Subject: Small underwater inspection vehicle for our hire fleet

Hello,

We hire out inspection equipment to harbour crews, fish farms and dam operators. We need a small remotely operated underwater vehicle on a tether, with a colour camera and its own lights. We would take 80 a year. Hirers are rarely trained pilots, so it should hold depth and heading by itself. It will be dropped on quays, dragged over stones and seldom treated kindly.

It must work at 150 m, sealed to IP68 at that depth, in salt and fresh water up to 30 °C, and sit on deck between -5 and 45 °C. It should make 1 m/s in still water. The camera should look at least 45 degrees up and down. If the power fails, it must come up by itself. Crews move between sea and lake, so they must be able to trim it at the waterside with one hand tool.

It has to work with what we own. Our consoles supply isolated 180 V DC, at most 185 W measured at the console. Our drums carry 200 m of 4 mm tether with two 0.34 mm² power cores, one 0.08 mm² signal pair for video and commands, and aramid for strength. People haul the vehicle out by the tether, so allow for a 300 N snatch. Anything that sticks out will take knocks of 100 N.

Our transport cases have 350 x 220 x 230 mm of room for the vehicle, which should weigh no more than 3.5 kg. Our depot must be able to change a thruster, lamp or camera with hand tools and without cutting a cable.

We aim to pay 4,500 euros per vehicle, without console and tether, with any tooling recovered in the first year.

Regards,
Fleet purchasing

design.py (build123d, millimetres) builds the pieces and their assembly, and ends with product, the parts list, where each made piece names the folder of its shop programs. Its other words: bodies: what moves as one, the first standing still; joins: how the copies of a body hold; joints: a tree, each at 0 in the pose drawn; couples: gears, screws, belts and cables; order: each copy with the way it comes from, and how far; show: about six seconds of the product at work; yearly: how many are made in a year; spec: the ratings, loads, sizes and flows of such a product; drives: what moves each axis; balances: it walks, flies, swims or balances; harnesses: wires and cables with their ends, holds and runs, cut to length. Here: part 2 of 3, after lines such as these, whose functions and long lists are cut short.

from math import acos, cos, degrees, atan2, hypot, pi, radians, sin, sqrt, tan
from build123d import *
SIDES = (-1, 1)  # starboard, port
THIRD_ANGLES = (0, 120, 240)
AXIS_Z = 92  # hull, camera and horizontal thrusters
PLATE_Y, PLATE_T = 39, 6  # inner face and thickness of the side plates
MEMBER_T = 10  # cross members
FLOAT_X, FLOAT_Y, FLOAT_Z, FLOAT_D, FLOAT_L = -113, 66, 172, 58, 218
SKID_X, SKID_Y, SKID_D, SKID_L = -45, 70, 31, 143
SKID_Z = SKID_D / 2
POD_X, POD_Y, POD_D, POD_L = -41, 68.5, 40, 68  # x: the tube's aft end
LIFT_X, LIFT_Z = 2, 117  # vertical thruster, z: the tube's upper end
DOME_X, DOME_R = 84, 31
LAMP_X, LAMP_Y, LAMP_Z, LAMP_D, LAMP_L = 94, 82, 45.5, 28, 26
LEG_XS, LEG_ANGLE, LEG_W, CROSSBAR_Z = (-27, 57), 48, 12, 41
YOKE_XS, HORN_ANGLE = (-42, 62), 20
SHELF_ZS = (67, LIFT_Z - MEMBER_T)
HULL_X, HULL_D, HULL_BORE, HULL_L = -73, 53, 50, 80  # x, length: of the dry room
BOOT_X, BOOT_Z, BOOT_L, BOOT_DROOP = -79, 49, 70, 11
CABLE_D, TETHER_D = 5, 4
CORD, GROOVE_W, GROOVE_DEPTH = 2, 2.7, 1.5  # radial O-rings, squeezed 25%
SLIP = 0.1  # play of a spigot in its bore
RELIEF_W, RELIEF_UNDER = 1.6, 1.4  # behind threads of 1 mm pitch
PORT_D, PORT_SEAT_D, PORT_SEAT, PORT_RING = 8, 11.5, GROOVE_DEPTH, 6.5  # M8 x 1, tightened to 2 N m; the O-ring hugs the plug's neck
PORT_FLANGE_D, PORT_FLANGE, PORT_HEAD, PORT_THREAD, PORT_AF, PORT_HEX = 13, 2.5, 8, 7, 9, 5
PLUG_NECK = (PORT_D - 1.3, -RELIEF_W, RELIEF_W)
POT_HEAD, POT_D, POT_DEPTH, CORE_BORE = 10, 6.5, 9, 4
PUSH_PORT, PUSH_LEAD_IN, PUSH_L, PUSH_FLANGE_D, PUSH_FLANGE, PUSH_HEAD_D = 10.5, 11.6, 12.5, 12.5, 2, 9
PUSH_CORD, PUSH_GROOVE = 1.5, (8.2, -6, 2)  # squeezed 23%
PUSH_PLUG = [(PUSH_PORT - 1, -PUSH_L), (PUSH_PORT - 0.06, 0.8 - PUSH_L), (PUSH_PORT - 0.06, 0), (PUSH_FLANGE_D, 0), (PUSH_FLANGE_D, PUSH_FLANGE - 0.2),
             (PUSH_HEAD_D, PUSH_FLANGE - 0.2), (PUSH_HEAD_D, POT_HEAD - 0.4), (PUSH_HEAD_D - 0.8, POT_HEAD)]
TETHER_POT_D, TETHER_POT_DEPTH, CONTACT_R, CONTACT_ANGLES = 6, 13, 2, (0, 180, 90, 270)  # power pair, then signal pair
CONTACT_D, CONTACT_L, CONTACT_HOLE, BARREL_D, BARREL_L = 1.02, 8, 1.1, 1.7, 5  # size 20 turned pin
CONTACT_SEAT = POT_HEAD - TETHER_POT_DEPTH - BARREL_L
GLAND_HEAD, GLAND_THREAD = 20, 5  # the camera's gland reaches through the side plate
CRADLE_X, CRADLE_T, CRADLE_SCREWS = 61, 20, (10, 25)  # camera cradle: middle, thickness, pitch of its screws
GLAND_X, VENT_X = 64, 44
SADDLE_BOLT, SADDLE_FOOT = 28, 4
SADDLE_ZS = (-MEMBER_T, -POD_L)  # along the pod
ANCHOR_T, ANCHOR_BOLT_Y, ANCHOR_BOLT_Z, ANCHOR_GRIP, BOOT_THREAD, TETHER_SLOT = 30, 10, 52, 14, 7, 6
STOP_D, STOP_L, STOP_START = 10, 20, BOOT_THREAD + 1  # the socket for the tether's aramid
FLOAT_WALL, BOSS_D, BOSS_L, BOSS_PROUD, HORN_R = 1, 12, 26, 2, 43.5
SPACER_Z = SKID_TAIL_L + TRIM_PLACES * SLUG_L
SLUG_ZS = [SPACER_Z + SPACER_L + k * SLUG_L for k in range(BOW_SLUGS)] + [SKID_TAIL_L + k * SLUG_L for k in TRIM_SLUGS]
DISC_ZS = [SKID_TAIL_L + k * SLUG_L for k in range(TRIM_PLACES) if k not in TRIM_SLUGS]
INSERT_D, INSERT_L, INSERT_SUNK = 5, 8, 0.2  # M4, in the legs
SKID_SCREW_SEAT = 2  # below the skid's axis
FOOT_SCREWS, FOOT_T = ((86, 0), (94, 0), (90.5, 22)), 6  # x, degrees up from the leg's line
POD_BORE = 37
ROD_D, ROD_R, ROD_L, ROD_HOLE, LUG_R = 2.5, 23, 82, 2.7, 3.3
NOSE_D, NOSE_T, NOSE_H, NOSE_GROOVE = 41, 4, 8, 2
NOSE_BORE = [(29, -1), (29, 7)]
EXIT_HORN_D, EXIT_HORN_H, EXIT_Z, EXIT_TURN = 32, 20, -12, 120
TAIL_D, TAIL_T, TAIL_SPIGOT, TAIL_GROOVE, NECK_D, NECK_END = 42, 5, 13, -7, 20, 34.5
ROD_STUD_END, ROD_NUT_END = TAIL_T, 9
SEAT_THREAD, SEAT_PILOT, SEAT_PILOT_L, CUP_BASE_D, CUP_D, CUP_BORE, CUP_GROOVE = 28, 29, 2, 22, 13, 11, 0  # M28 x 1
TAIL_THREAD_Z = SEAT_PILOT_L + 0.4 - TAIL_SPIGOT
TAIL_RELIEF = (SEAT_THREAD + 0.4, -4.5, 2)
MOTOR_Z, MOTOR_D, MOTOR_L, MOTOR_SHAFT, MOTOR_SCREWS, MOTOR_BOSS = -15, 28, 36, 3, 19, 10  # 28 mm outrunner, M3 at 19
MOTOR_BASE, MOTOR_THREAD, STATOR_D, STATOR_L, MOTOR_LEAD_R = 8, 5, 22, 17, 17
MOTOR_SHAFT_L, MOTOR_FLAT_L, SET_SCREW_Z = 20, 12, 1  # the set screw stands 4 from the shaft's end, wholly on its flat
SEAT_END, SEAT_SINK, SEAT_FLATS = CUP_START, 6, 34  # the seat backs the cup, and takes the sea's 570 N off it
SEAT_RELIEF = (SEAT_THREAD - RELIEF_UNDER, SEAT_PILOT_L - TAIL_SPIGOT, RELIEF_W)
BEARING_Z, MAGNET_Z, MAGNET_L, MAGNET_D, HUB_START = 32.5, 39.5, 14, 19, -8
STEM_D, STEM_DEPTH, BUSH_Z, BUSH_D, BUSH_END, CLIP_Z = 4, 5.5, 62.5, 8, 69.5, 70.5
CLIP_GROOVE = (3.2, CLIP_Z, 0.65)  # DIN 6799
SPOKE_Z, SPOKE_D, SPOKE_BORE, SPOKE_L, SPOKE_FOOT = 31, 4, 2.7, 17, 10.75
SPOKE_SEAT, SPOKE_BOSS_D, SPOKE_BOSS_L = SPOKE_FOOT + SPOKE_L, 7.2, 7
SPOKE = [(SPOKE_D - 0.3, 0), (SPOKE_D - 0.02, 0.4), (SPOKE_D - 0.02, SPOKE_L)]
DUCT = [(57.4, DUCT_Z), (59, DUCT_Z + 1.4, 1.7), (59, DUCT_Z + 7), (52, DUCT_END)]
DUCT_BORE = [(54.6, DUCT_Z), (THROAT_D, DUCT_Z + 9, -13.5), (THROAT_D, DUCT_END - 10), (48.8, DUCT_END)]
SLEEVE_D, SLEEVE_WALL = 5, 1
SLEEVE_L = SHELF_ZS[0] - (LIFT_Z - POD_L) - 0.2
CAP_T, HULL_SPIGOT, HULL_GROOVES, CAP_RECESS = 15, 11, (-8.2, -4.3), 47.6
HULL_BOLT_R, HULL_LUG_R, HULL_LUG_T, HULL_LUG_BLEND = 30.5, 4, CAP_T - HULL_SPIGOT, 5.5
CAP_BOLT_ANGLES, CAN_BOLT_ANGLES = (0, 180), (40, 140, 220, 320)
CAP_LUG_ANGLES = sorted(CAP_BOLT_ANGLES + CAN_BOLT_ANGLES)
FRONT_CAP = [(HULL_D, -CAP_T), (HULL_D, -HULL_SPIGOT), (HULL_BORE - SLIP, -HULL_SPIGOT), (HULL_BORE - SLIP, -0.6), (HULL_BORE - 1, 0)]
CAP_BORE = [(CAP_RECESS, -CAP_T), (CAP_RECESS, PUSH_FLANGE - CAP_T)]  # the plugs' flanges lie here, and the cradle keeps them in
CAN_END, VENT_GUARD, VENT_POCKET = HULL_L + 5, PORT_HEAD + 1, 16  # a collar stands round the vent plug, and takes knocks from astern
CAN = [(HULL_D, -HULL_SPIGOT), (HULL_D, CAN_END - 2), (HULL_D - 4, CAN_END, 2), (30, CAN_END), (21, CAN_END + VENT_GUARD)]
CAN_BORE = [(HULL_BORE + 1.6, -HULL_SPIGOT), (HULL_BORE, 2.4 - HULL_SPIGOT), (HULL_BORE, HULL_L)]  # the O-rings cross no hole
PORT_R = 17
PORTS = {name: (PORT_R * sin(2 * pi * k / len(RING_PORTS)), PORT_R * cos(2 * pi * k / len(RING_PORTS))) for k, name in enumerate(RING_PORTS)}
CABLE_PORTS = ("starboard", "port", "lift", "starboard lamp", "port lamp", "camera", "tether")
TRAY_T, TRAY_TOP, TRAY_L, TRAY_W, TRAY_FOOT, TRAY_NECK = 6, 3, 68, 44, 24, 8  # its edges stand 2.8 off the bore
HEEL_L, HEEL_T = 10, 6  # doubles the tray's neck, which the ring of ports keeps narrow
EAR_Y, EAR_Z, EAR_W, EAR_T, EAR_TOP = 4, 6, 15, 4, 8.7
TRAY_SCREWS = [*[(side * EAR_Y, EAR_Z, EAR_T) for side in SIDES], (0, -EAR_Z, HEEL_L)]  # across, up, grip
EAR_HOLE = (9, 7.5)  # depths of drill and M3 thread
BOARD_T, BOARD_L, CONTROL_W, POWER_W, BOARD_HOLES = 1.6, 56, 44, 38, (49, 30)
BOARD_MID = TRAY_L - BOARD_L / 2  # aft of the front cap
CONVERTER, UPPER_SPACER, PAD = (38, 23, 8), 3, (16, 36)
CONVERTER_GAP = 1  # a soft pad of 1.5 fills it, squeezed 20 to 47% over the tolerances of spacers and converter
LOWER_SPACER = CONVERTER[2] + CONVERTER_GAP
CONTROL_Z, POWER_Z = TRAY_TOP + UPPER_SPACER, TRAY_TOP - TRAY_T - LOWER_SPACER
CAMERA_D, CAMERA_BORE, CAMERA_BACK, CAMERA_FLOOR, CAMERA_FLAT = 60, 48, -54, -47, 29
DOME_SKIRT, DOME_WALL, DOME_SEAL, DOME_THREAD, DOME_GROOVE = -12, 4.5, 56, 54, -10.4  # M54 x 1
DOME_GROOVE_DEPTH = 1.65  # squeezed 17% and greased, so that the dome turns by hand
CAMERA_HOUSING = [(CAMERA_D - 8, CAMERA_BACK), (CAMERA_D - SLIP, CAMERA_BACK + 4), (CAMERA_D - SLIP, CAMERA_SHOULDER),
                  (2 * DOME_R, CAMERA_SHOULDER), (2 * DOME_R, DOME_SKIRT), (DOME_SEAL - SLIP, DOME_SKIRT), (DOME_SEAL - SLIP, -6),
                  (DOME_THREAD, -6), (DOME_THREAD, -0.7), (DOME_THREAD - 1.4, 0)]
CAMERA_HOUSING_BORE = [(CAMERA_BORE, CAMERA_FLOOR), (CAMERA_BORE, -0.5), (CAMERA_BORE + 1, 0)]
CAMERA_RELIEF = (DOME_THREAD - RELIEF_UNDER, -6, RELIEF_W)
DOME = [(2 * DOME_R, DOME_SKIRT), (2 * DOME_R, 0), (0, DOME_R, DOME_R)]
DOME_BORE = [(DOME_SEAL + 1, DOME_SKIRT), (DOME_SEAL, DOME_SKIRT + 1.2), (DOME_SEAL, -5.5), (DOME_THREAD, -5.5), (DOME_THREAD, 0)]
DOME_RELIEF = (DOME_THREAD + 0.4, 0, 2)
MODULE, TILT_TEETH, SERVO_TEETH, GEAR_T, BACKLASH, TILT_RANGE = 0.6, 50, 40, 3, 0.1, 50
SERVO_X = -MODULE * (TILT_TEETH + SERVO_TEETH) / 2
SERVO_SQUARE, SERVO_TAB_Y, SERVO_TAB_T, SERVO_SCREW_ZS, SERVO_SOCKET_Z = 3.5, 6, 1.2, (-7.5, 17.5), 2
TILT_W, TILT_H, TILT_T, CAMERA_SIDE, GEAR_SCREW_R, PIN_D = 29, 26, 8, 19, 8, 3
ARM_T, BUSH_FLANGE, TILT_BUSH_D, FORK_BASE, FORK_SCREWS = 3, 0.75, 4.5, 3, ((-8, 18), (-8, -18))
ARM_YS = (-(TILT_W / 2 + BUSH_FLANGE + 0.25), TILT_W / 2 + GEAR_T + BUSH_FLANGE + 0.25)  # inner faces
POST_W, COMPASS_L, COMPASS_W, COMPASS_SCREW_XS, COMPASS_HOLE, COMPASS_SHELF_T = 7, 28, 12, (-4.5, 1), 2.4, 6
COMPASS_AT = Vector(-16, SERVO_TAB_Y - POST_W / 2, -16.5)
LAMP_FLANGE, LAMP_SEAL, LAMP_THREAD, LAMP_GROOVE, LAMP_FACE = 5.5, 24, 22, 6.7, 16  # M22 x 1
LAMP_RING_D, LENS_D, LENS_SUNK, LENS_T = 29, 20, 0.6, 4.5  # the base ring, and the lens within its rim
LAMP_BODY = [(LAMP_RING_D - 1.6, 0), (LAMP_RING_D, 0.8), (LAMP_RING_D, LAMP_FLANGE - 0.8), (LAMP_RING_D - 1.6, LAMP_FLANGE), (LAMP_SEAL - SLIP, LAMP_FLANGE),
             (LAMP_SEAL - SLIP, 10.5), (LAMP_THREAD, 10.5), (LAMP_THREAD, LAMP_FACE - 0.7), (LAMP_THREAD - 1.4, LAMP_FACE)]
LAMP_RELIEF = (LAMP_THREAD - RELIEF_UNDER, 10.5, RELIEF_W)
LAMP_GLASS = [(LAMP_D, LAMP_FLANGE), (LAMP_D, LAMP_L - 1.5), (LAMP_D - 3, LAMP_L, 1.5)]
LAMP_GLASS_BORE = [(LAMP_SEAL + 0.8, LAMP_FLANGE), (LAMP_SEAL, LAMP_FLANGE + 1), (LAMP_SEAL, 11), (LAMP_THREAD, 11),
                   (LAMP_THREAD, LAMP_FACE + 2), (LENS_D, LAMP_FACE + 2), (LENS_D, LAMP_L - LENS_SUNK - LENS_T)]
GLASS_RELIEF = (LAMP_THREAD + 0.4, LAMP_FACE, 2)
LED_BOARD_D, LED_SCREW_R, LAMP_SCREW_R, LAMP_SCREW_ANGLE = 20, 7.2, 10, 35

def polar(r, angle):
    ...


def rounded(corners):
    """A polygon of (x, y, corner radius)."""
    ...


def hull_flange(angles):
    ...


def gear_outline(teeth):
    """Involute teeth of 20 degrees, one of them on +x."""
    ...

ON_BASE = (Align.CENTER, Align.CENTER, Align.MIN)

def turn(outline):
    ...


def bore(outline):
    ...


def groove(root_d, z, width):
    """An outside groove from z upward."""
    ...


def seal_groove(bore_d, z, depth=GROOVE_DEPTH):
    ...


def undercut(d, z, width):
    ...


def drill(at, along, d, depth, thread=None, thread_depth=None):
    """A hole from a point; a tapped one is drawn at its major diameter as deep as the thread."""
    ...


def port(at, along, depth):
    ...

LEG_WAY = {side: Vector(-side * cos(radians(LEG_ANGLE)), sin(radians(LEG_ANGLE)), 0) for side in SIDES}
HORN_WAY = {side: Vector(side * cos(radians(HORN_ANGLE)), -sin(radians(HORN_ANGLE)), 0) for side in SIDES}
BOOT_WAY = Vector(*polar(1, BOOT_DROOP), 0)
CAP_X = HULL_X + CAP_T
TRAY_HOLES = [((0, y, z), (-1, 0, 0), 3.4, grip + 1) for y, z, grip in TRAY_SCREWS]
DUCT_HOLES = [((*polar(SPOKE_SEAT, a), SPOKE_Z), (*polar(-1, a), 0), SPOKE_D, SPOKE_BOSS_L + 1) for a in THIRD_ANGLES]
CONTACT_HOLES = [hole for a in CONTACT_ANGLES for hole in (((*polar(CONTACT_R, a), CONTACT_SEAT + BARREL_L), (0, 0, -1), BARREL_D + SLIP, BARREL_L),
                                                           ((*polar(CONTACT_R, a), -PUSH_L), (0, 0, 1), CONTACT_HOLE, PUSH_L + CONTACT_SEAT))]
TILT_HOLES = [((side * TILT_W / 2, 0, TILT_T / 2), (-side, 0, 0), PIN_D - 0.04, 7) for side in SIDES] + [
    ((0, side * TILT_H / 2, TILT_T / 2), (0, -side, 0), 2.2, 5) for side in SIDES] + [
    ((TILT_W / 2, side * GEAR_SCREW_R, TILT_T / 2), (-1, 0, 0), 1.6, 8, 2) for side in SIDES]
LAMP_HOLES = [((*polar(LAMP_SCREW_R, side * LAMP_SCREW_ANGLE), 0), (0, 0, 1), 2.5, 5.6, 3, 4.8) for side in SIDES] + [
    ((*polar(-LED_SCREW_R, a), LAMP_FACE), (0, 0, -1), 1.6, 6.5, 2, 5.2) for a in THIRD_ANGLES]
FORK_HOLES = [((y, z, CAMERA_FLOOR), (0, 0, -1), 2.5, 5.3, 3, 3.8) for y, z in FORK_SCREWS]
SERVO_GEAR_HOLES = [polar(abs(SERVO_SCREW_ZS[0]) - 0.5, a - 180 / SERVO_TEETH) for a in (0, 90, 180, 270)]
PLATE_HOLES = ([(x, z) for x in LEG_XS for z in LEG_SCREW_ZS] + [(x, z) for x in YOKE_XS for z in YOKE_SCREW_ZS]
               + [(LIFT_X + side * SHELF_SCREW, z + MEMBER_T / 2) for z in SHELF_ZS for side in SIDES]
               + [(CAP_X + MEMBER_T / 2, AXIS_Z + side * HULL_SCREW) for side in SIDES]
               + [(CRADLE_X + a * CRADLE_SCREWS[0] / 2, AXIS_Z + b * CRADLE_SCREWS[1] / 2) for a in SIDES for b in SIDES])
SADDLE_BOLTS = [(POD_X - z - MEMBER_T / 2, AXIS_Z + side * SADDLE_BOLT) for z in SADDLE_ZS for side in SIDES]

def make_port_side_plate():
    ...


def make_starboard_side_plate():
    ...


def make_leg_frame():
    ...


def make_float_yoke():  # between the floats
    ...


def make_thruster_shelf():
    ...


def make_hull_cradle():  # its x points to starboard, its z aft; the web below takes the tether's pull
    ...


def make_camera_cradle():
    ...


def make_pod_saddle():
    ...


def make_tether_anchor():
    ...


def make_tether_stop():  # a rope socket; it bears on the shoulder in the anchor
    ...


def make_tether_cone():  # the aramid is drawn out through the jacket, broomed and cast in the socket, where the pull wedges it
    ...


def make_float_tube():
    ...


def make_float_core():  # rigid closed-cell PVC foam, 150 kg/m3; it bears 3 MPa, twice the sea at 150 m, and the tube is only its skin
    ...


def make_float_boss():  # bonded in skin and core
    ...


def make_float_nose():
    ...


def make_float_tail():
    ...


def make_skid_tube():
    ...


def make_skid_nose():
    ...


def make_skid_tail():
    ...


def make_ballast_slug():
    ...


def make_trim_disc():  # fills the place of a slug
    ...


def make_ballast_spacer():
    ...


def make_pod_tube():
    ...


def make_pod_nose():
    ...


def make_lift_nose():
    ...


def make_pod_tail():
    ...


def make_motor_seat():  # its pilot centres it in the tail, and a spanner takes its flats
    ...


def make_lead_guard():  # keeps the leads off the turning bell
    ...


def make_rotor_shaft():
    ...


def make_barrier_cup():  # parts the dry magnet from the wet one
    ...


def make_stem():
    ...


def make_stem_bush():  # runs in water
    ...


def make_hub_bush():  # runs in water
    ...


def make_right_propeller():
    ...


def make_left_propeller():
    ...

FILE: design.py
def make_duct():
    with BuildPart() as part:
        turn(DUCT)
        bore(DUCT_BORE)
        for angle in THIRD_ANGLES:
            seat, out = Vector(*polar(SPOKE_SEAT, angle), SPOKE_Z), Vector(polar(1, angle))
            with BuildSketch(Plane(seat - out * SPOKE_BOSS_L, z_dir=out)):
                Circle(SPOKE_BOSS_D / 2)
            extrude(amount=SPOKE_BOSS_L + 0.3)
            drill(seat, out, 5.4, 4)
        for hole in DUCT_HOLES:
            drill(*hole)
    return part.part


def make_duct_spoke():  # a push fit in the duct's reamed boss; the three centre the duct
    with BuildPart() as part:
        turn(SPOKE)
        Hole(SPOKE_BORE / 2)
    return part.part


def make_pod_tie_rod():
    with BuildPart() as part:
        Cylinder(ROD_D / 2, ROD_L, align=ON_BASE)
    return part.part


def make_rod_sleeve():  # keeps the vertical thruster down in its shelves
    return ring(SLEEVE_D - 2 * SLEEVE_WALL, SLEEVE_D, SLEEVE_L)


# ================================================================ Penetrators
def plug_outline(head=PORT_HEAD, thread=PORT_THREAD):
    return [(PORT_D - 1.2, -thread), (PORT_D, 0.6 - thread), (PORT_D, 0), (PORT_FLANGE_D, 0), (PORT_FLANGE_D, PORT_FLANGE - 1),
            (10, PORT_FLANGE), (10, head - 0.6), (8.8, head)]


def potting_cup(head):
    Hole(CORE_BORE / 2)
    drill((0, 0, head), (0, 0, -1), POT_D, POT_DEPTH)


def port_plug(head=PORT_HEAD, thread=PORT_THREAD):
    """An M8 x 1 plug with a hexagon."""
    with BuildPart() as part:
        turn(plug_outline(head, thread))
        groove(*PLUG_NECK)
        with BuildSketch(Plane.XY.offset(head)):
            Circle(PORT_FLANGE_D / 2)
            RegularPolygon(PORT_AF / 2, 6, major_radius=False, mode=Mode.SUBTRACT)
        extrude(amount=-PORT_HEX, mode=Mode.SUBTRACT)
    return part.part


def make_penetrator(head=POT_HEAD, thread=PORT_THREAD):
    with BuildPart() as part:
        add(port_plug(head, thread))
        potting_cup(head)
    return part.part


def make_camera_gland():
    return make_penetrator(GLAND_HEAD, GLAND_THREAD)


def make_hull_plug():
    with BuildPart() as part:
        turn(PUSH_PLUG)
        groove(*PUSH_GROOVE)
        potting_cup(POT_HEAD)
    return part.part


def make_tether_plug():  # 1 of solid plastic lies between two pins, and 2.3 between a pin and the cap
    with BuildPart() as part:
        turn(PUSH_PLUG)
        groove(*PUSH_GROOVE)
        drill((0, 0, POT_HEAD), (0, 0, -1), TETHER_POT_D, TETHER_POT_DEPTH)
        for hole in CONTACT_HOLES:
            drill(*hole)
    return part.part


def potting(cable_d, cup_d=POT_D):  # origin at the cup's mouth; the resin round the single cores is not drawn
    with BuildPart() as part:
        turn([(cup_d, -POT_DEPTH), (cup_d, 0)])
        Hole(cable_d / 2)
    return part.part


def make_vent_plug():
    return port_plug(thread=GLAND_THREAD)


def make_hull_can():  # one piece; with its vent plug out it is drawn off by hand, over the boards
    with BuildPart() as part:
        turn(CAN)
        extrude(Pos(0, 0, -HULL_SPIGOT) * hull_flange(CAN_BOLT_ANGLES), HULL_LUG_T)
        bore(CAN_BORE)
        drill((0, 0, CAN_END), (0, 0, 1), VENT_POCKET, VENT_GUARD)
        port((0, 0, CAN_END), (0, 0, -1), CAN_END - HULL_L)
        with Locations(*[polar(HULL_BOLT_R, a) for a in CAN_BOLT_ANGLES]):
            Hole(3.4 / 2)
    return part.part


def make_hull_front_cap():  # its x points to starboard
    with BuildPart() as part:
        turn(FRONT_CAP)
        extrude(Pos(0, 0, -CAP_T) * hull_flange(CAP_LUG_ANGLES), HULL_LUG_T)
        bore(CAP_BORE)
        for z in HULL_GROOVES:
            groove(*seal_groove(HULL_BORE, z))
        for name, (y, z) in PORTS.items():
            mouth = (-y, z, PUSH_FLANGE - CAP_T)
            if name in CABLE_PORTS:
                with Locations(Plane(mouth, z_dir=(0, 0, -1))):
                    CounterSinkHole(PUSH_PORT / 2, PUSH_LEAD_IN / 2, counter_sink_angle=60)
            else:
                port(mouth, (0, 0, 1), CAP_T)
        for y, z, _ in TRAY_SCREWS:
            drill((y, z, 0), (0, 0, -1), 2.5, EAR_HOLE[0], 3, EAR_HOLE[1])
        with Locations(*[polar(HULL_BOLT_R, a) for a in CAP_LUG_ANGLES]):
            Hole(3.4 / 2)
    return part.part


def tray_outline():
    half = [(0, TRAY_FOOT / 2, 0.5), (-TRAY_NECK, TRAY_FOOT / 2, 3.2), (-TRAY_NECK - 4, TRAY_W / 2, 2), (-TRAY_L, TRAY_W / 2, 2)]
    return rounded(half + [(x, -y, r) for x, y, r in reversed(half)])


def heel_outline():
    with BuildSketch() as sketch:
        RectangleRounded(HEEL_L, TRAY_FOOT, 0.5, align=(Align.MAX, Align.CENTER))
    return sketch.sketch


def make_tray():  # the thermal paste under its foot, at the origin, is not drawn
    """Leads the converter's 18 W and the drivers' 4 W to the wet cap for a rise of 37 K at most. The gap pad adds 5 K: 72 C in water of 30 C."""
    with BuildPart() as part:
        with BuildSketch(Plane.XY.offset(TRAY_TOP - TRAY_T)):
            add(tray_outline())
            with Locations((-BOARD_MID, 0)), GridLocations(*BOARD_HOLES, 2, 2):
                Circle(2.9 / 2, mode=Mode.SUBTRACT)
        extrude(amount=TRAY_T)
        with BuildSketch(Plane.XY.offset(TRAY_TOP - TRAY_T)):
            add(heel_outline())
        extrude(amount=-HEEL_T)
        Box(EAR_T, EAR_W, EAR_TOP, align=(Align.MAX, Align.CENTER, Align.MIN))
        for hole in TRAY_HOLES:
            drill(*hole)
    return part.part


def board(width):
    with BuildPart() as part:
        with BuildSketch():
            RectangleRounded(BOARD_L, width, 2)
            with GridLocations(*BOARD_HOLES, 2, 2):
                Circle(2.7 / 2, mode=Mode.SUBTRACT)
        extrude(amount=BOARD_T)
    return part.part


def make_control_board():
    return board(CONTROL_W)


def make_power_board():
    return board(POWER_W)


# ================================================================ Camera
def make_camera_housing():  # its x points to port, its y up
    with BuildPart() as part:
        turn(CAMERA_HOUSING)
        bore(CAMERA_HOUSING_BORE)
        groove(*seal_groove(DOME_SEAL, DOME_GROOVE, DOME_GROOVE_DEPTH))
        groove(*CAMERA_RELIEF)
        for out, x in ((Vector(-1, 0, 0), GLAND_X), (Vector(0, 1, 0), VENT_X)):
            seat = out * CAMERA_FLAT + Vector(0, 0, x - DOME_X)
            drill(seat, out, PORT_FLANGE_D + 0.5, 3)
            port(seat, -out, 7)
        for hole in FORK_HOLES:
            drill(*hole)
    return part.part


def make_dome():
    with BuildPart() as part:
        turn(DOME)
        bore(DOME_BORE)
        undercut(*DOME_RELIEF)
        Sphere(DOME_R - DOME_WALL, mode=Mode.SUBTRACT)
    return part.part


def make_camera_fork():  # the gear's screw heads meet the port arm at 55 degrees
    waist = GEAR_SCREW_R * cos(radians(TILT_RANGE + 5)) - 1.9
    root, gland = CAMERA_FLOOR + FORK_BASE, GLAND_X - DOME_X
    with BuildPart() as part:
        with BuildSketch(Plane.YZ.offset(CAMERA_FLOOR)):
            Circle(CAMERA_BORE / 2 - 0.5)
            with Locations((ARM_YS[0] - ARM_T, 0)):  # a flat, which slides past the gland's wires
                Rectangle(10, CAMERA_BORE, align=(Align.MAX, Align.CENTER), mode=Mode.SUBTRACT)
            with Locations(*FORK_SCREWS):
                Circle(3.4 / 2, mode=Mode.SUBTRACT)
        extrude(amount=FORK_BASE)
        with BuildSketch(Plane.XZ.offset(-ARM_YS[1])):
            Polygon((root, -7), (-10, -waist), (0, -waist), (0, waist), (-10, waist), (root, 7), align=None)
            Circle(4.5)
        extrude(amount=-ARM_T)
        with BuildSketch(Plane.XZ.offset(-ARM_YS[0])):
            Polygon((root, -12), (-10, -12), (0, -4), (0, 4), (-10, 12), (root, 12), align=None)
            Circle(4.5)
            with Locations((gland - 4, 0)):
                SlotOverall(28, 16, mode=Mode.SUBTRACT)  # the wires' way in
        extrude(amount=ARM_T)
        with Locations(*[(root, SERVO_TAB_Y, z + (0.5 if z > 0 else -0.5)) for z in SERVO_SCREW_ZS]):
            Box(SERVO_X + 4 - root, POST_W, 5.4, align=(Align.MIN, Align.MAX, Align.CENTER))
        with Locations((root, COMPASS_AT.Y, COMPASS_AT.Z)):
            Box(COMPASS_AT.X + COMPASS_SCREW_XS[1] + 2.7 - root, POST_W, COMPASS_SHELF_T, align=(Align.MIN, Align.CENTER, Align.MIN))
        for z in SERVO_SCREW_ZS:
            drill((SERVO_X, SERVO_TAB_Y, z), (0, -1, 0), 1.7, POST_W)
        for x in COMPASS_SCREW_XS:
            drill(COMPASS_AT + Vector(x, 0, 0), (0, 0, 1), 1.7, COMPASS_SHELF_T)
        drill((0, -CAMERA_BORE / 2, 0), (0, 1, 0), TILT_BUSH_D, CAMERA_BORE)
    return part.part


def make_compass_board():
    with BuildPart() as part:
        with BuildSketch():
            RectangleRounded(COMPASS_L, COMPASS_W, 2)
            with Locations(*[(x, 0) for x in COMPASS_SCREW_XS]):
                Circle(COMPASS_HOLE / 2, mode=Mode.SUBTRACT)
        extrude(amount=BOARD_T)
    return part.part


def make_tilt_cradle():
    with BuildPart() as part:
        with BuildSketch():
            RectangleRounded(TILT_W, TILT_H, 2)
            RectangleRounded(CAMERA_SIDE + 0.1, CAMERA_SIDE + 0.1, 1.7, mode=Mode.SUBTRACT)
        extrude(amount=TILT_T)
        for hole in TILT_HOLES:
            drill(*hole)
    return part.part


def make_tilt_gear():
    with BuildPart() as part:
        extrude(gear_outline(TILT_TEETH), GEAR_T)
        Hole(PIN_D / 2)
        with PolarLocations(GEAR_SCREW_R, 2, 90):
            Hole(2.2 / 2)
    return part.part


def make_servo_gear():  # the driver reaches the servo's screw through its holes
    with BuildPart() as part:
        extrude(gear_outline(SERVO_TEETH), GEAR_T)
        Box(SERVO_SQUARE, SERVO_SQUARE, GEAR_T, align=ON_BASE, mode=Mode.SUBTRACT)
        with Locations(*SERVO_GEAR_HOLES):
            Hole(5 / 2)
    return part.part


# ================================================================ Lamp
def make_lamp_body():  # its x points at the skid
    with BuildPart() as part:
        turn(LAMP_BODY)
        groove(*seal_groove(LAMP_SEAL, LAMP_GROOVE))
        groove(*LAMP_RELIEF)
        port((0, 0, 0), (0, 0, 1), LAMP_FACE)
        for hole in LAMP_HOLES:
            drill(*hole)
    return part.part


def make_lamp_window():
    with BuildPart() as part:
        turn(LAMP_GLASS)
        bore(LAMP_GLASS_BORE)
        undercut(*GLASS_RELIEF)
        bore([(LENS_D, LAMP_L - LENS_SUNK), (LENS_D, LAMP_L)])
    return part.part


def make_led_board():
    with BuildPart() as part:
        Cylinder(LED_BOARD_D / 2, BOARD_T, align=ON_BASE)
        with PolarLocations(LED_SCREW_R, 3, 60):
            Hole(2.2 / 2)
    return part.part


LAMP_OFFSET = Vector(LAMP_Y - SKID_Y, LAMP_Z - SKID_Z, 0)


def make_port_lamp_foot():  # origin on the skid's axis, under the lamp's back
    lean, start = degrees(atan2(LAMP_OFFSET.Y, LAMP_OFFSET.X)), FOOT_SCREWS[0][0] - 6.5 - LAMP_X
    with BuildPart() as part:
        with BuildSketch(Plane.XY.offset(start)):
            Circle(SKID_D / 2 + FOOT_T)
            Polygon((0, 0), polar(60, 48), polar(60, 165), align=None, mode=Mode.INTERSECT)
        extrude(amount=LAMP_FLANGE + 2 - start)
        with BuildSketch(), PolarLocations(LAMP_OFFSET.length - 15, 1, lean):
            RectangleRounded(22, 22, 3)
        extrude(amount=-FOOT_T)
        Hole(SKID_D / 2)
        drill(LAMP_OFFSET, (0, 0, 1), LAMP_RING_D + 0.6, LAMP_L)
        with Locations(LAMP_OFFSET):
            Hole(PORT_FLANGE_D / 2 + 0.5)
            with Locations(*[polar(-LAMP_SCREW_R, lean + side * LAMP_SCREW_ANGLE) for side in SIDES]):
                Hole(3.4 / 2)
        for x, angle in FOOT_SCREWS:
            out = LEG_WAY[1].rotate(Axis.Z, -angle)
            seat = out * (SKID_D / 2 + FOOT_T - 0.4) + Vector(0, 0, x - LAMP_X)
            drill(seat, -out, 3.4, FOOT_T + 1)
            drill(seat, out, 6.2, 1)
    return part.part


def make_starboard_lamp_foot():
    with BuildPart() as part:
        add(make_port_lamp_foot())
        mirror(about=Plane.YZ, mode=Mode.REPLACE)
    return part.part


# ================================================================ Bought parts
def ring(bore_d, d, length):
    with BuildPart() as part:
        Cylinder(d / 2, length, align=ON_BASE)
        Hole(bore_d / 2)
    return part.part


def o_ring(bore_d, cord=CORD):
    with BuildPart() as part:
        Torus((bore_d + cord) / 2, cord / 2)
    return part.part


def gland_ring(bore_d, depth=GROOVE_DEPTH, cord=CORD):
    """A radial O-ring, drawn as far into the groove's root as into the bore that it seals."""
    return o_ring(bore_d - depth - cord, cord)


def hex_socket(z, across, depth):
    with BuildSketch(Plane.XY.offset(z)) as sketch:
        RegularPolygon(across / 2, 6, major_radius=False)
    extrude(sketch.sketch, -depth, mode=Mode.SUBTRACT)


def cap_screw(d, length):
    head, key = {2: (3.8, 1.5), 2.5: (4.5, 2), 3: (5.5, 2.5), 4: (7, 3)}[d]
    with BuildPart() as part:
        turn([(0.76 * d, -length), (d, 0.12 * d - length), (d, 0), (head, 0), (head, 0.9 * d), (0.9 * head, d)])
        hex_socket(d, key, 0.55 * d)
    return part.part


def pan_screw(d, length, pointed=False):
    head, height = {2.2: (4.2, 1.8), 2.5: (5, 2.1), 2.9: (5.5, 2.4), 3: (5.6, 2.4)}[d]
    tip = [(0.2 * d, -length), (d, 0.8 * d - length)] if pointed else [(0.76 * d, -length), (d, 0.12 * d - length)]
    with BuildPart() as part:
        turn([*tip, (d, 0), (head, 0), (head, 0.45 * height), (0.58 * head, height, 0.6 * height)])
        with Locations((0, 0, height)):
            Box(0.5 * head, 0.2 * d, height, mode=Mode.SUBTRACT)
            Box(0.2 * d, 0.5 * head, height, mode=Mode.SUBTRACT)
    return part.part


def set_screw(d, length):
    with BuildPart() as part:
        turn([(0.76 * d, -length), (d, 0.12 * d - length), (d, 0)])
        hex_socket(0, d / 2, 0.39 * length)
    return part.part


def nut(d, insert=0):
    across, height = {2.5: (5, 2), 3: (5.5, 2.4)}[d]
    with BuildPart() as part:
        with BuildSketch():
            RegularPolygon(across / 2, 6, major_radius=False)
        extrude(amount=height)
        if insert:
            turn([(0.95 * across, height), (0.8 * across, height + insert)])
        Hole(d / 2)
    return part.part


def make_bearing_inner_ring():
    with BuildPart() as part:
        add(ring(5, 6.9, 5))
        with Locations((0, 0, 2.5)):
            Torus(4, 0.84, mode=Mode.SUBTRACT)
    return part.part


def make_bearing_outer_ring():  # with the row of balls as one ring
    with BuildPart() as part:
        add(ring(7.3, CUP_BORE, 5))
        with Locations((0, 0, 2.5)):
            Torus(4, 0.8)
    return part.part

def make_skid_insert():  # knurled, set with heat
    with BuildPart() as part:
        turn([(INSERT_D, -INSERT_L), (INSERT_D, 0)])
        Hole(4 / 2)
    return part.part


def make_motor():  # base and wound stator, whose 7 W go through the seat to the sea; origin: the front face
    with BuildPart() as part:
        stack = -MOTOR_BASE - 3
        turn([(STATOR_D, stack - STATOR_L), (STATOR_D, stack), (MOTOR_BOSS, stack), (MOTOR_BOSS, -MOTOR_BASE), (MOTOR_D, -MOTOR_BASE),
              (MOTOR_D, -0.5), (MOTOR_D - 1, 0), (MOTOR_BOSS - 0.04, 0), (MOTOR_BOSS - 0.04, 2.5)])
        with Locations((MOTOR_LEAD_R + 1, 0, -MOTOR_BASE)):
            Box(6, 5.5, MOTOR_BASE / 2, align=(Align.MAX, Align.CENTER, Align.MIN))  # the leads' sleeve
        Hole(MOTOR_SHAFT / 2 + 0.02)
        for side in SIDES:
            drill((0, side * MOTOR_SCREWS / 2, 0), (0, 0, -1), 3, MOTOR_THREAD)
    return part.part


def make_motor_rotor():  # bell and shaft
    with BuildPart() as part:
        turn([(MOTOR_D - 4, -MOTOR_L), (MOTOR_D, 2 - MOTOR_L), (MOTOR_D, -MOTOR_BASE - 0.6)])
        bore([(STATOR_D + 0.6, 4 - MOTOR_L), (STATOR_D + 0.6, -MOTOR_BASE)])
        turn([(MOTOR_SHAFT - 0.01, 2 - MOTOR_L), (MOTOR_SHAFT - 0.01, MOTOR_SHAFT_L - 0.7), (MOTOR_SHAFT - 0.8, MOTOR_SHAFT_L)])
        with Locations((1, 0, MOTOR_SHAFT_L)):
            Box(1, MOTOR_SHAFT, MOTOR_FLAT_L, align=(Align.MIN, Align.CENTER, Align.MAX), mode=Mode.SUBTRACT)
    return part.part


def make_servo():  # origin on the output's axis, in the vehicle's middle plane
    middle = sum(SERVO_SCREW_ZS) / 2
    with BuildPart() as part:
        with Locations((0, 2.5, middle)):
            Box(8.6, 17, 20)
        with Locations((0, SERVO_TAB_Y + SERVO_TAB_T / 2, middle)):
            Box(8.6, SERVO_TAB_T, 29.5)
        with Locations((0, 12.5, 0)):
            Cylinder(4.2, 3, rotation=(90, 0, 0))
        drill((0, 14, 0), (0, -1, 0), 5.1, 5)
        with Locations((0, -6, SERVO_SOCKET_Z)):
            Box(3.6, 7, 6.2, mode=Mode.SUBTRACT)  # socket
        for z in SERVO_SCREW_ZS:
            drill((0, SERVO_TAB_Y, z), (0, 1, 0), 2.4, SERVO_TAB_T)
    return part.part


def make_servo_output():  # origin under the gear
    with BuildPart() as part:
        turn([(5, -5.4), (5, 0)])
        Box(SERVO_SQUARE + 0.04, SERVO_SQUARE + 0.04, GEAR_T, align=ON_BASE)
    return part.part


def make_camera():  # origin on the tilt axis, lens along z
    with BuildPart() as part:
        with BuildSketch(Plane.XY.offset(-6)):
            RectangleRounded(CAMERA_SIDE, CAMERA_SIDE, 2)
        extrude(amount=11)
        turn([(15, 5), (15, 8), (12, 8), (12, 11), (14, 11), (14, 17), (10, 17), (9, 16.2), (0, 17.4, 9.1)])
        with Locations((3, 0, -7.5)):
            Box(5, 6, 3)  # socket
        for side in SIDES:
            drill((0, side * CAMERA_SIDE / 2, 0), (0, -side, 0), 2, 3.5)
    return part.part


def make_tilt_bush():
    with BuildPart() as part:
        turn([(7.5, -BUSH_FLANGE), (7.5, 0), (TILT_BUSH_D + 0.04, 0), (TILT_BUSH_D + 0.04, ARM_T)])
        Hole(PIN_D / 2 + 0.02)
    return part.part


def make_tether_boot():  # gland with a spiral tail, M8 thread to -z
    ribs = [(d - 2.5 * z / BOOT_L, z + dz) for z in range(14, BOOT_L - 6, 7) for d, dz in ((9, 0), (9, 1.5), (11, 2.2), (11, 6.3))]
    with BuildPart() as part:
        turn([(8, -BOOT_THREAD), (8, 0), (11.5, 0), (11.5, 12), *ribs, (6, BOOT_L)])
        with BuildSketch():
            RegularPolygon(6, 6, major_radius=False)
        extrude(amount=3)
        Hole(TETHER_D / 2)
    return part.part


def make_e_clip():  # DIN 6799
    with BuildPart() as part:
        with BuildSketch():
            Circle(3.5)
            Circle(CLIP_GROOVE[0] / 2, mode=Mode.SUBTRACT)
            Polygon((0, -1.3), (4, -1.5), (4, 1.5), (0, 1.3), align=None, mode=Mode.SUBTRACT)
        extrude(amount=0.6)
    return part.part


def make_tilt_pin():  # ISO 2338
    with BuildPart() as part:
        turn([(PIN_D - 0.6, 0), (PIN_D, 0.3), (PIN_D, 11.7), (PIN_D - 0.6, 12)])
    return part.part


def make_depth_sensor():
    with BuildPart() as part:
        add(port_plug())
        drill((0, 0, PORT_HEAD), (0, 0, -1), 3, 2)
    return part.part


def make_converter():
    with BuildPart() as part:
        Box(*CONVERTER, align=ON_BASE)
    return part.part


def make_converter_pad():  # as squeezed
    with BuildPart() as part:
        Box(*CONVERTER[:2], CONVERTER_GAP, align=ON_BASE)
    return part.part


def make_tether_pin():  # origin on the shoulder under its barrel
    with BuildPart() as part:
        turn([(CONTACT_D / 2, -CONTACT_L), (CONTACT_D, 0.5 - CONTACT_L), (CONTACT_D, 0), (BARREL_D, 0), (BARREL_D, BARREL_L)])
        drill((0, 0, BARREL_L), (0, 0, -1), 1.1, BARREL_L - 1)
    return part.part


def make_thermal_pad():  # as squeezed; takes the drivers' heat to the tray
    with BuildPart() as part:
        Box(*PAD, UPPER_SPACER, align=ON_BASE)
    return part.part


# ================================================================ Places
def place(at, z_dir, x_dir=None):
    return Plane(origin=at, x_dir=x_dir, z_dir=z_dir).location


def across(way):
    """A direction in a cross member's plane, in the vehicle."""
    return Vector(0, way.X, way.Y)


FORE, AFT, UP, DOWN = Vector(1, 0, 0), Vector(-1, 0, 0), Vector(0, 0, 1), Vector(0, 0, -1)
OUT = {side: Vector(0, side, 0) for side in SIDES}
FLIP = Rot(180, 0, 0)


def station(x, z=0):
    """Across the vehicle at x: the piece's x to port, its y up, its z forward."""
    return place((x, 0, z), FORE, OUT[1])


THRUSTERS = [place((POD_X, side * POD_Y, AXIS_Z), AFT, OUT[side]) for side in SIDES] + [place((LIFT_X, 0, LIFT_Z), UP, OUT[-1])]
FLOATS = [place((FLOAT_X, side * FLOAT_Y, FLOAT_Z), FORE, -across(HORN_WAY[side])) for side in SIDES]
SKIDS = [place((SKID_X, side * SKID_Y, SKID_Z), FORE, across(LEG_WAY[side])) for side in SIDES]
LAMPS = [place((LAMP_X, side * LAMP_Y, LAMP_Z), FORE, (0, -side * LAMP_OFFSET.X, -LAMP_OFFSET.Y)) for side in SIDES]
HULL = place((HULL_X, 0, AXIS_Z), AFT, OUT[-1])
HULL_PORTS = {name: place((CAP_X - PUSH_FLANGE, y, AXIS_Z + z), FORE, OUT[1]) for name, (y, z) in PORTS.items()}
HULL_PLUGS = [HULL_PORTS[name] for name in CABLE_PORTS]
CONTACTS = [HULL_PORTS["tether"] * Pos(*polar(CONTACT_R, a), CONTACT_SEAT) for a in CONTACT_ANGLES]
CAP_BOLTS, CAN_BOLTS = ([HULL * Pos(*polar(HULL_BOLT_R, a)) for a in angles] for angles in (CAP_BOLT_ANGLES, CAN_BOLT_ANGLES))
TETHER_BOLTS = [HULL * Pos(side * ANCHOR_BOLT_Y, ANCHOR_BOLT_Z - AXIS_Z) for side in SIDES]
CRADLE_NUTS = [at * Pos(0, 0, -CAP_T - MEMBER_T) * FLIP for at in CAP_BOLTS + TETHER_BOLTS + CAN_BOLTS]
LIFT_CAP = THRUSTERS[2] * Pos(0, 0, -POD_L) * Rot(0, 0, EXIT_TURN)
PENETRATORS = [*[t * Pos(0, 0, -POD_L - NOSE_H) * FLIP for t in THRUSTERS[:2]], LIFT_CAP * place((0, 0, EXIT_Z), (0, 1, 0), (1, 0, 0)),
               *[at * FLIP for at in LAMPS]]
FOOT_SEATS = [[skid * Rot(0, 0, -side * angle) * Pos(SKID_D / 2 + FOOT_T - 0.4, 0, x - SKID_X) for x, angle in FOOT_SCREWS] for side, skid in zip(SIDES, SKIDS)]
GLAND = place((GLAND_X, -CAMERA_FLAT, AXIS_Z), OUT[-1], FORE)
VENTS = [place((VENT_X, 0, AXIS_Z + CAMERA_FLAT), UP, FORE), HULL * Pos(0, 0, CAN_END)]
CAMERA, PIVOT = station(DOME_X, AXIS_Z), Pos(DOME_X, 0, AXIS_Z)
COMPASS = PIVOT * Pos(COMPASS_AT) * FLIP
TILT_GEAR = PIVOT * place((0, TILT_W / 2, 0), OUT[1], FORE)
SERVO_GEAR = TILT_GEAR * Pos(SERVO_X, 0, 0) * Rot(0, 0, 180 / SERVO_TEETH)
STACK = Pos(HULL_X - BOARD_MID, 0, AXIS_Z)
POSTS = [STACK * Pos(a * BOARD_HOLES[0] / 2, b * BOARD_HOLES[1] / 2, 0) for a in SIDES for b in SIDES]
BOOT = place((BOOT_X, 0, BOOT_Z), (-BOOT_WAY.X, 0, -BOOT_WAY.Y), OUT[1])
THIRDS = [Rot(0, 0, angle) for angle in THIRD_ANGLES]
RADIAL = Rot(0, 90, 0)  # a screw's head toward +x


def along(frames, z):
    return [at * Pos(0, 0, z) for at in frames]


def in_groove(frames, z):
    return along(frames, z + GROOVE_W / 2)


def copies(places, piece):
    return [at * piece for at in places]


if __name__ == "__main__":
    assembly = Compound(children=[
        place((0, -PLATE_Y - PLATE_T, 0), OUT[1], AFT) * make_starboard_side_plate(),  # Starboard side plate-1
        place((0, PLATE_Y + PLATE_T, 0), OUT[-1], FORE) * make_port_side_plate(),  # Port side plate-1
        *copies([station(x - MEMBER_T / 2) for x in LEG_XS], make_leg_frame()),  # Leg frame
        *copies([station(x - MEMBER_T / 2) for x in YOKE_XS], make_float_yoke()),  # Float yoke
        *copies([THRUSTERS[2] * Pos(0, 0, z - LIFT_Z) for z in SHELF_ZS], make_thruster_shelf()),  # Thruster shelf
        HULL * Pos(0, 0, -CAP_T - MEMBER_T) * make_hull_cradle(),  # Hull cradle-1
        station(CRADLE_X - CRADLE_T / 2, AXIS_Z) * make_camera_cradle(),  # Camera cradle-1
        *copies([t * Pos(0, 0, z) for t in THRUSTERS[:2] for z in SADDLE_ZS], make_pod_saddle()),  # Pod saddle
        Plane.XZ.offset(-ANCHOR_T / 2).location * make_tether_anchor(),  # Tether anchor-1
        BOOT * make_tether_boot(),  # Tether boot-1
        BOOT * FLIP * Pos(0, 0, STOP_START) * make_tether_stop(),  # Tether stop-1
        BOOT * FLIP * Pos(0, 0, STOP_START) * make_tether_cone(),  # Tether cone-1
        *copies([place((x, s * (PLATE_Y + PLATE_T), z), OUT[s]) for s in SIDES for x, z in PLATE_HOLES], pan_screw(2.9, 16, True)),  # Frame screw
        *copies(along(TETHER_BOLTS, ANCHOR_GRIP - CAP_T), cap_screw(3, 30)),  # Anchor bolt
        *copies([place((x, s * (PLATE_Y + PLATE_T + SADDLE_FOOT), z), OUT[s]) for s in SIDES for x, z in SADDLE_BOLTS], pan_screw(3, 16)),  # Saddle bolt
        *copies([place((x, s * PLATE_Y, z), -OUT[s]) for s in SIDES for x, z in SADDLE_BOLTS], ring(3.2, 7, 0.5)),  # Saddle washer
        *copies([place((x, s * (PLATE_Y - 0.5), z), -OUT[s], UP) for s in SIDES for x, z in SADDLE_BOLTS], nut(3, 1.6)),  # Saddle nut

        *copies(FLOATS, make_float_tube()),  # Float tube
        *copies(FLOATS, make_float_core()),  # Float core
        *copies([f * Pos(FLOAT_D / 2 + BOSS_PROUD, 0, x - FLOAT_X) * RADIAL for f in FLOATS for x in YOKE_XS], make_float_boss()),  # Float boss
        *copies(along(FLOATS, FLOAT_L), make_float_nose()),  # Float nose
        *copies([f * FLIP for f in FLOATS], make_float_tail()),  # Float tail
        *copies([f * Pos(HORN_R, 0, x - FLOAT_X) * RADIAL for f in FLOATS for x in YOKE_XS], cap_screw(4, 25)),  # Float screw
        *copies(SKIDS, make_skid_tube()),  # Skid tube
        *copies(along(SKIDS, SKID_L), make_skid_nose()),  # Skid nose
        *copies([s * FLIP for s in SKIDS], make_skid_tail()),  # Skid tail
        *copies([s * Pos(0, 0, z) for s in SKIDS for z in SLUG_ZS], make_ballast_slug()),  # Ballast slug
        *copies([s * Pos(0, 0, z) for s in SKIDS for z in DISC_ZS], make_trim_disc()),  # Trim disc
        *copies(along(SKIDS, SPACER_Z), make_ballast_spacer()),  # Ballast spacer
        *copies([s * Pos(SKID_D / 2 + INSERT_SUNK, 0, x - SKID_X) * RADIAL * FLIP for s in SKIDS for x in LEG_XS], make_skid_insert()),  # Skid insert
        *copies([s * Pos(-SKID_SCREW_SEAT, 0, LEG_XS[0] - SKID_X) * RADIAL * FLIP for s in SKIDS], cap_screw(4, 25)),  # Nylon patch screw
        *copies([s * Pos(-SKID_SCREW_SEAT, 0, LEG_XS[1] - SKID_X) * RADIAL * FLIP for s in SKIDS], cap_screw(4, 25)),  # Skid screw

        *copies(along(THRUSTERS, -POD_L), make_pod_tube()),  # Pod tube
        *copies(along(THRUSTERS[:2], -POD_L), make_pod_nose()),  # Pod nose
        LIFT_CAP * make_lift_nose(),  # Lift nose-1
        *copies(THRUSTERS, make_pod_tail()),  # Pod tail
        *copies(in_groove(THRUSTERS, TAIL_GROOVE) + in_groove(THRUSTERS, NOSE_GROOVE - POD_L), gland_ring(POD_BORE)),  # Pod O-ring
        *copies([t * r * Pos(ROD_R, 0, ROD_STUD_END - ROD_L) for t in THRUSTERS for r in THIRDS], make_pod_tie_rod()),  # Pod tie rod
        *copies([t * r * Pos(ROD_R, 0, -POD_L - NOSE_T) * FLIP * Rot(0, 0, 30) for t in THRUSTERS for r in THIRDS], nut(ROD_D, 0.75)),  # Pod nut
        *copies([THRUSTERS[2] * r * Pos(ROD_R, 0, -POD_L) for r in THIRDS], make_rod_sleeve()),  # Rod sleeve
        *copies(THRUSTERS, make_motor_seat()),  # Motor seat
        *copies(along(THRUSTERS, MOTOR_Z), make_motor()),  # Motor
        *copies(along(THRUSTERS, MOTOR_Z), make_motor_rotor()),  # Motor rotor
        *copies(along(THRUSTERS, MOTOR_Z), make_lead_guard()),  # Lead guard
        *copies([t * Pos(0, s * MOTOR_SCREWS / 2, SEAT_END - SEAT_SINK) for t in THRUSTERS for s in SIDES], cap_screw(3, 10)),  # Motor screw
        *copies(THRUSTERS, make_rotor_shaft()),  # Rotor shaft
        *copies([t * Pos(5, 0, SET_SCREW_Z) * RADIAL for t in THRUSTERS], set_screw(3, 4)),  # Rotor set screw
        *copies(along(THRUSTERS, BEARING_Z), make_bearing_inner_ring()),  # Bearing inner ring
        *copies(along(THRUSTERS, BEARING_Z), make_bearing_outer_ring()),  # Bearing outer ring
        *copies(along(THRUSTERS, MAGNET_Z), ring(4, 10, MAGNET_L)),  # Inner magnet
        *copies(THRUSTERS, make_barrier_cup()),  # Barrier cup
        *copies(in_groove(THRUSTERS, CUP_GROOVE), gland_ring(CUP_BASE_D)),  # Cup O-ring
        *copies(THRUSTERS, make_stem()),  # Stem
        *copies(along(THRUSTERS, MAGNET_Z), ring(14, 19, MAGNET_L)),  # Outer magnet
        *copies(THRUSTERS[::2], make_right_propeller()),  # Right propeller
        THRUSTERS[1] * make_left_propeller(),  # Left propeller-1
        *copies(THRUSTERS, make_stem_bush()),  # Stem bush
        *copies(THRUSTERS, make_hub_bush()),  # Hub bush
        *copies(along(THRUSTERS, CLIP_Z - 0.8), ring(4.3, 9, 0.8)),  # Stem washer
        *copies(along(THRUSTERS, CLIP_Z), make_e_clip()),  # Stem clip
        *copies(THRUSTERS, make_duct()),  # Duct
        *copies([t * r * Pos(SPOKE_FOOT, 0, SPOKE_Z) * RADIAL for t in THRUSTERS for r in THIRDS], make_duct_spoke()),  # Duct spoke
        *copies([t * r * Pos(SPOKE_SEAT, 0, SPOKE_Z) * RADIAL for t in THRUSTERS for r in THIRDS], pan_screw(2.5, 20)),  # Duct screw

        HULL * make_hull_can(),  # Hull can-1
        HULL * make_hull_front_cap(),  # Hull front cap-1
        *copies([at for z in HULL_GROOVES for at in in_groove([HULL], z)], gland_ring(HULL_BORE)),  # Hull O-ring
        *copies(along(CAP_BOLTS, -HULL_SPIGOT), cap_screw(3, 20)),  # Cap bolt
        *copies(along(CAN_BOLTS, HULL_LUG_T - HULL_SPIGOT), cap_screw(3, 25)),  # Can bolt
        *copies(CRADLE_NUTS, ring(3.2, 7, 0.5)),  # Cradle washer
        *copies(along(CRADLE_NUTS, 0.5), nut(3, 1.6)),  # Cradle nut
        *copies(HULL_PLUGS[:-1], make_hull_plug()),  # Hull plug
        HULL_PORTS["tether"] * make_tether_plug(),  # Tether plug-1
        *copies(CONTACTS, make_tether_pin()),  # Tether pin
        *copies(along(HULL_PLUGS, PUSH_GROOVE[1] + PUSH_GROOVE[2] / 2), gland_ring(PUSH_PORT, (PUSH_PORT - PUSH_GROOVE[0]) / 2, PUSH_CORD)),  # Plug O-ring
        *copies(PENETRATORS, make_penetrator()),  # Penetrator
        GLAND * make_camera_gland(),  # Camera gland-1
        *copies([*along(PENETRATORS, POT_HEAD), GLAND * Pos(0, 0, GLAND_HEAD), *along(HULL_PLUGS[:-1], POT_HEAD)], potting(CABLE_D)),  # Potting
        HULL_PORTS["tether"] * Pos(0, 0, POT_HEAD) * potting(TETHER_D, TETHER_POT_D),  # Tether potting-1
        HULL_PORTS["depth"] * make_depth_sensor(),  # Depth sensor-1
        *copies(VENTS, make_vent_plug()),  # Vent plug
        *copies(along([*PENETRATORS, GLAND, HULL_PORTS["depth"], *VENTS], -PORT_SEAT / 2), o_ring(PORT_RING)),  # Port O-ring
        Pos(HULL_X, 0, AXIS_Z) * make_tray(),  # Tray-1
        *copies([HULL * Pos(*at) for at in TRAY_SCREWS[:2]], cap_screw(3, 10)),  # Tray screw
        HULL * Pos(*TRAY_SCREWS[2]) * cap_screw(3, 16),  # Heel screw-1
        STACK * Pos(0, 0, TRAY_TOP) * make_thermal_pad(),  # Thermal pad-1
        STACK * Pos(0, 0, CONTROL_Z) * make_control_board(),  # Control board-1
        STACK * Pos(0, 0, POWER_Z) * FLIP * make_power_board(),  # Power board-1
        STACK * Pos(0, 0, POWER_Z) * make_converter(),  # Converter-1
        STACK * Pos(0, 0, POWER_Z + CONVERTER[2]) * make_converter_pad(),  # Converter pad-1
        *copies(along(POSTS, TRAY_TOP), ring(2.7, 5, UPPER_SPACER)),  # Upper spacer
        *copies(along(POSTS, POWER_Z), ring(2.7, 5, LOWER_SPACER)),  # Lower spacer
        *copies([at * FLIP for at in along(POSTS, POWER_Z - BOARD_T)], pan_screw(2.5, 25)),  # Board screw
        *copies(along(POSTS, CONTROL_Z + BOARD_T), nut(2.5, 0.75)),  # Board nut

        CAMERA * make_camera_housing(),  # Camera housing-1
        CAMERA * make_dome(),  # Dome-1
        *copies(in_groove([CAMERA], DOME_GROOVE), gland_ring(DOME_SEAL)),  # Dome O-ring
        Pos(GLAND_X, 0, AXIS_Z - (CAMERA_D - SLIP) / 2 - 8) * FLIP * set_screw(4, 8),  # Cradle set screw-1
        PIVOT * make_camera_fork(),  # Camera fork-1
        *copies([CAMERA * Pos(y, z, CAMERA_FLOOR + FORK_BASE) for y, z in FORK_SCREWS], cap_screw(3, 6)),  # Fork screw
        *copies([PIVOT * place((0, y, 0), OUT[s]) for s, y in zip(SIDES, ARM_YS)], make_tilt_bush()),  # Tilt bush
        PIVOT * Pos(SERVO_X, 0, 0) * make_servo(),  # Servo-1
        SERVO_GEAR * make_servo_output(),  # Servo output-1
        SERVO_GEAR * make_servo_gear(),  # Servo gear-1
        *copies([PIVOT * place((SERVO_X, SERVO_TAB_Y + SERVO_TAB_T, z), OUT[1]) for z in SERVO_SCREW_ZS], pan_screw(2.2, 6.5, True)),  # Servo screw
        COMPASS * make_compass_board(),  # Compass board-1
        *copies([COMPASS * Pos(x, 0, BOARD_T) for x in COMPASS_SCREW_XS], pan_screw(2.2, 6.5, True)),  # Compass screw
        CAMERA * Pos(0, 0, -TILT_T / 2) * make_tilt_cradle(),  # Tilt cradle-1
        TILT_GEAR * make_tilt_gear(),  # Tilt gear-1
        *copies([TILT_GEAR * Pos(0, s * GEAR_SCREW_R, GEAR_T) for s in SIDES], ring(2.2, 5, 0.3)),  # Gear washer
        *copies([TILT_GEAR * Pos(0, s * GEAR_SCREW_R, GEAR_T + 0.3) for s in SIDES], cap_screw(2, 8)),  # Gear screw
        *copies([PIVOT * place((0, s * 10, 0), OUT[s]) for s in SIDES], make_tilt_pin()),  # Tilt pin
        CAMERA * make_camera(),  # Camera-1
        *copies([PIVOT * place(way * TILT_H / 2, way) for way in (UP, DOWN)], cap_screw(2, 6)),  # Camera screw

        *copies(LAMPS, make_lamp_body()),  # Lamp body
        *copies(LAMPS, make_lamp_window()),  # Lamp window
        *copies(in_groove(LAMPS, LAMP_GROOVE), gland_ring(LAMP_SEAL)),  # Lamp O-ring
        *copies(along(LAMPS, LAMP_FACE), make_led_board()),  # LED board
        *copies([at * r * Pos(-LED_SCREW_R, 0, LAMP_FACE + BOARD_T) for at in LAMPS for r in THIRDS], cap_screw(2, 6)),  # LED screw
        place((LAMP_X, -SKID_Y, SKID_Z), FORE, OUT[1]) * make_starboard_lamp_foot(),  # Starboard lamp foot-1
        place((LAMP_X, SKID_Y, SKID_Z), FORE, OUT[1]) * make_port_lamp_foot(),  # Port lamp foot-1
        *copies([at * Pos(*polar(LAMP_SCREW_R, s * LAMP_SCREW_ANGLE), -FOOT_T) * FLIP for at in LAMPS for s in SIDES], cap_screw(3, 10)),  # Lamp screw
        *copies([seat * RADIAL for seats in FOOT_SEATS for seat in seats], pan_screw(2.9, 16, True)),  # Foot screw
    ])


# ================================================================ Product
AL, STEEL, POM = "aluminium 6061-T6", "stainless steel 316", "acetal (POM)"
BLACK, GREY, ANODISED_BLACK, YELLOW = "black plastic", "#8d9aa3 anodised aluminium", "black anodised aluminium", "#e6dc14 plastic"
MOTOR = "brushless outrunner motor 28 x 36, 350 rpm/V, 0.7 ohm, 24 V 60 W, 0.08 N m at 2.9 A, flatted shaft 20 long"
SERVO = "sub-micro servo 5 V 1.5 W with potentiometer, 0.08 N m, square output, ZH socket"


def thread(male, d, pitch, start, end):
    ends = [list(p) if isinstance(p, tuple) else [0, 0, p] for p in (start, end)]
    return {"male": male, "d": d, "pitch": pitch, "from": ends[0], "to": ends[1]}


def made(name, material, finish, *threads):
    return {name: {"folder": name.lower().replace(" ", "_"), "material": material, "finish": finish} | ({"threads": list(threads)} if threads else {})}


def a4(name, size):
    return {name: {"bought": size, "material": STEEL, "finish": "stainless steel"}}


def nitrile(name, bore_d, cord=CORD):  # fitted with silicone grease
    return {name: {"bought": f"ORING {bore_d:g}x{cord:g}", "material": "rubber NBR"}}


def unit(name, bought, material, finish, grams, *threads):
    return {name: {"bought": bought, "material": material, "finish": finish, "grams": grams} | ({"threads": list(threads)} if threads else {})}


PLUG_THREAD = thread(True, PORT_D, 1, -RELIEF_W, -PORT_THREAD)
PIECES = [
    *[made(name, "PP", BLACK) for name in ("Starboard side plate", "Port side plate", "Leg frame", "Float yoke", "Thruster shelf", "Hull cradle",
                                           "Camera cradle", "Skid tube", "Skid tail", "Ballast spacer", "Trim disc")],
    *[made(name, "ASA", BLACK) for name in ("Float nose", "Float tail", "Float boss")],
    *[made(name, POM, BLACK) for name in ("Pod saddle", "Skid nose", "Tether anchor", "Barrier cup", "Tilt cradle", "Tilt gear", "Servo gear")],
    *[made(name, "PET", "white plastic") for name in ("Stem bush", "Hub bush")],
    *[made(name, "PA12", BLACK) for name in ("Duct", "Right propeller", "Left propeller", "Lead guard", "Camera fork", "Port lamp foot", "Starboard lamp foot")],
    *[made(name, STEEL, "stainless steel") for name in ("Ballast slug", "Stem", "Rod sleeve", "Duct spoke", "Tether stop")],
    made("Penetrator", AL, ANODISED_BLACK, PLUG_THREAD), made("Hull plug", AL, ANODISED_BLACK), made("Tether plug", "PET", BLACK),
    *[made(name, AL, "anodised aluminium", thread(True, PORT_D, 1, -RELIEF_W, -GLAND_THREAD)) for name in ("Camera gland", "Vent plug")],
    made("Float tube", "ASA", YELLOW), made("Float core", "foam", "#c9b98a plastic"),
    made("Pod tube", AL, GREY), made("Rotor shaft", AL, "anodised aluminium"),
    made("Pod nose", AL, GREY, thread(False, PORT_D, 1, PORT_SEAT - NOSE_H, NOSE_BORE[0][1])),
    made("Pod tie rod", STEEL, "stainless steel", thread(True, ROD_D, 0.45, 0, ROD_NUT_END), thread(True, ROD_D, 0.45, ROD_L - ROD_STUD_END, ROD_L)),
    made("Lift nose", AL, ANODISED_BLACK, thread(False, PORT_D, 1, (0, -PORT_SEAT, EXIT_Z), (0, -PORT_THREAD - 2, EXIT_Z))),
    made("Pod tail", AL, "anodised aluminium", thread(False, SEAT_THREAD, 1, TAIL_THREAD_Z, TAIL_RELIEF[1]),
         *[thread(False, ROD_D, 0.45, (*polar(ROD_R, a), 0), (*polar(ROD_R, a), TAIL_T)) for a in THIRD_ANGLES]),
    made("Motor seat", AL, "aluminium", thread(True, SEAT_THREAD, 1, SEAT_RELIEF[1] + RELIEF_W, SEAT_END)),
    made("Hull can", AL, ANODISED_BLACK, thread(False, PORT_D, 1, CAN_END - PORT_SEAT, HULL_L)),
    made("Hull front cap", AL, ANODISED_BLACK, thread(False, PORT_D, 1, (0, -PORT_R, PUSH_FLANGE + PORT_SEAT - CAP_T), (0, -PORT_R, 0))),
    made("Tray", AL, "aluminium"),
    *[made(f"{name} board", "FR4", "green") for name in ("Control", "Power", "Compass")], made("LED board", "FR4", "white"),
    made("Camera housing", AL, ANODISED_BLACK, thread(True, DOME_THREAD, 1, CAMERA_RELIEF[1] + RELIEF_W, 0),
         thread(False, PORT_D, 1, (PORT_SEAT - CAMERA_FLAT, 0, GLAND_X - DOME_X), (-CAMERA_BORE / 2, 0, GLAND_X - DOME_X)),
         thread(False, PORT_D, 1, (0, CAMERA_FLAT - PORT_SEAT, VENT_X - DOME_X), (0, CAMERA_BORE / 2, VENT_X - DOME_X))),
    made("Dome", "acrylic", "clear", thread(False, DOME_THREAD, 1, DOME_BORE[-2][1], 0)),
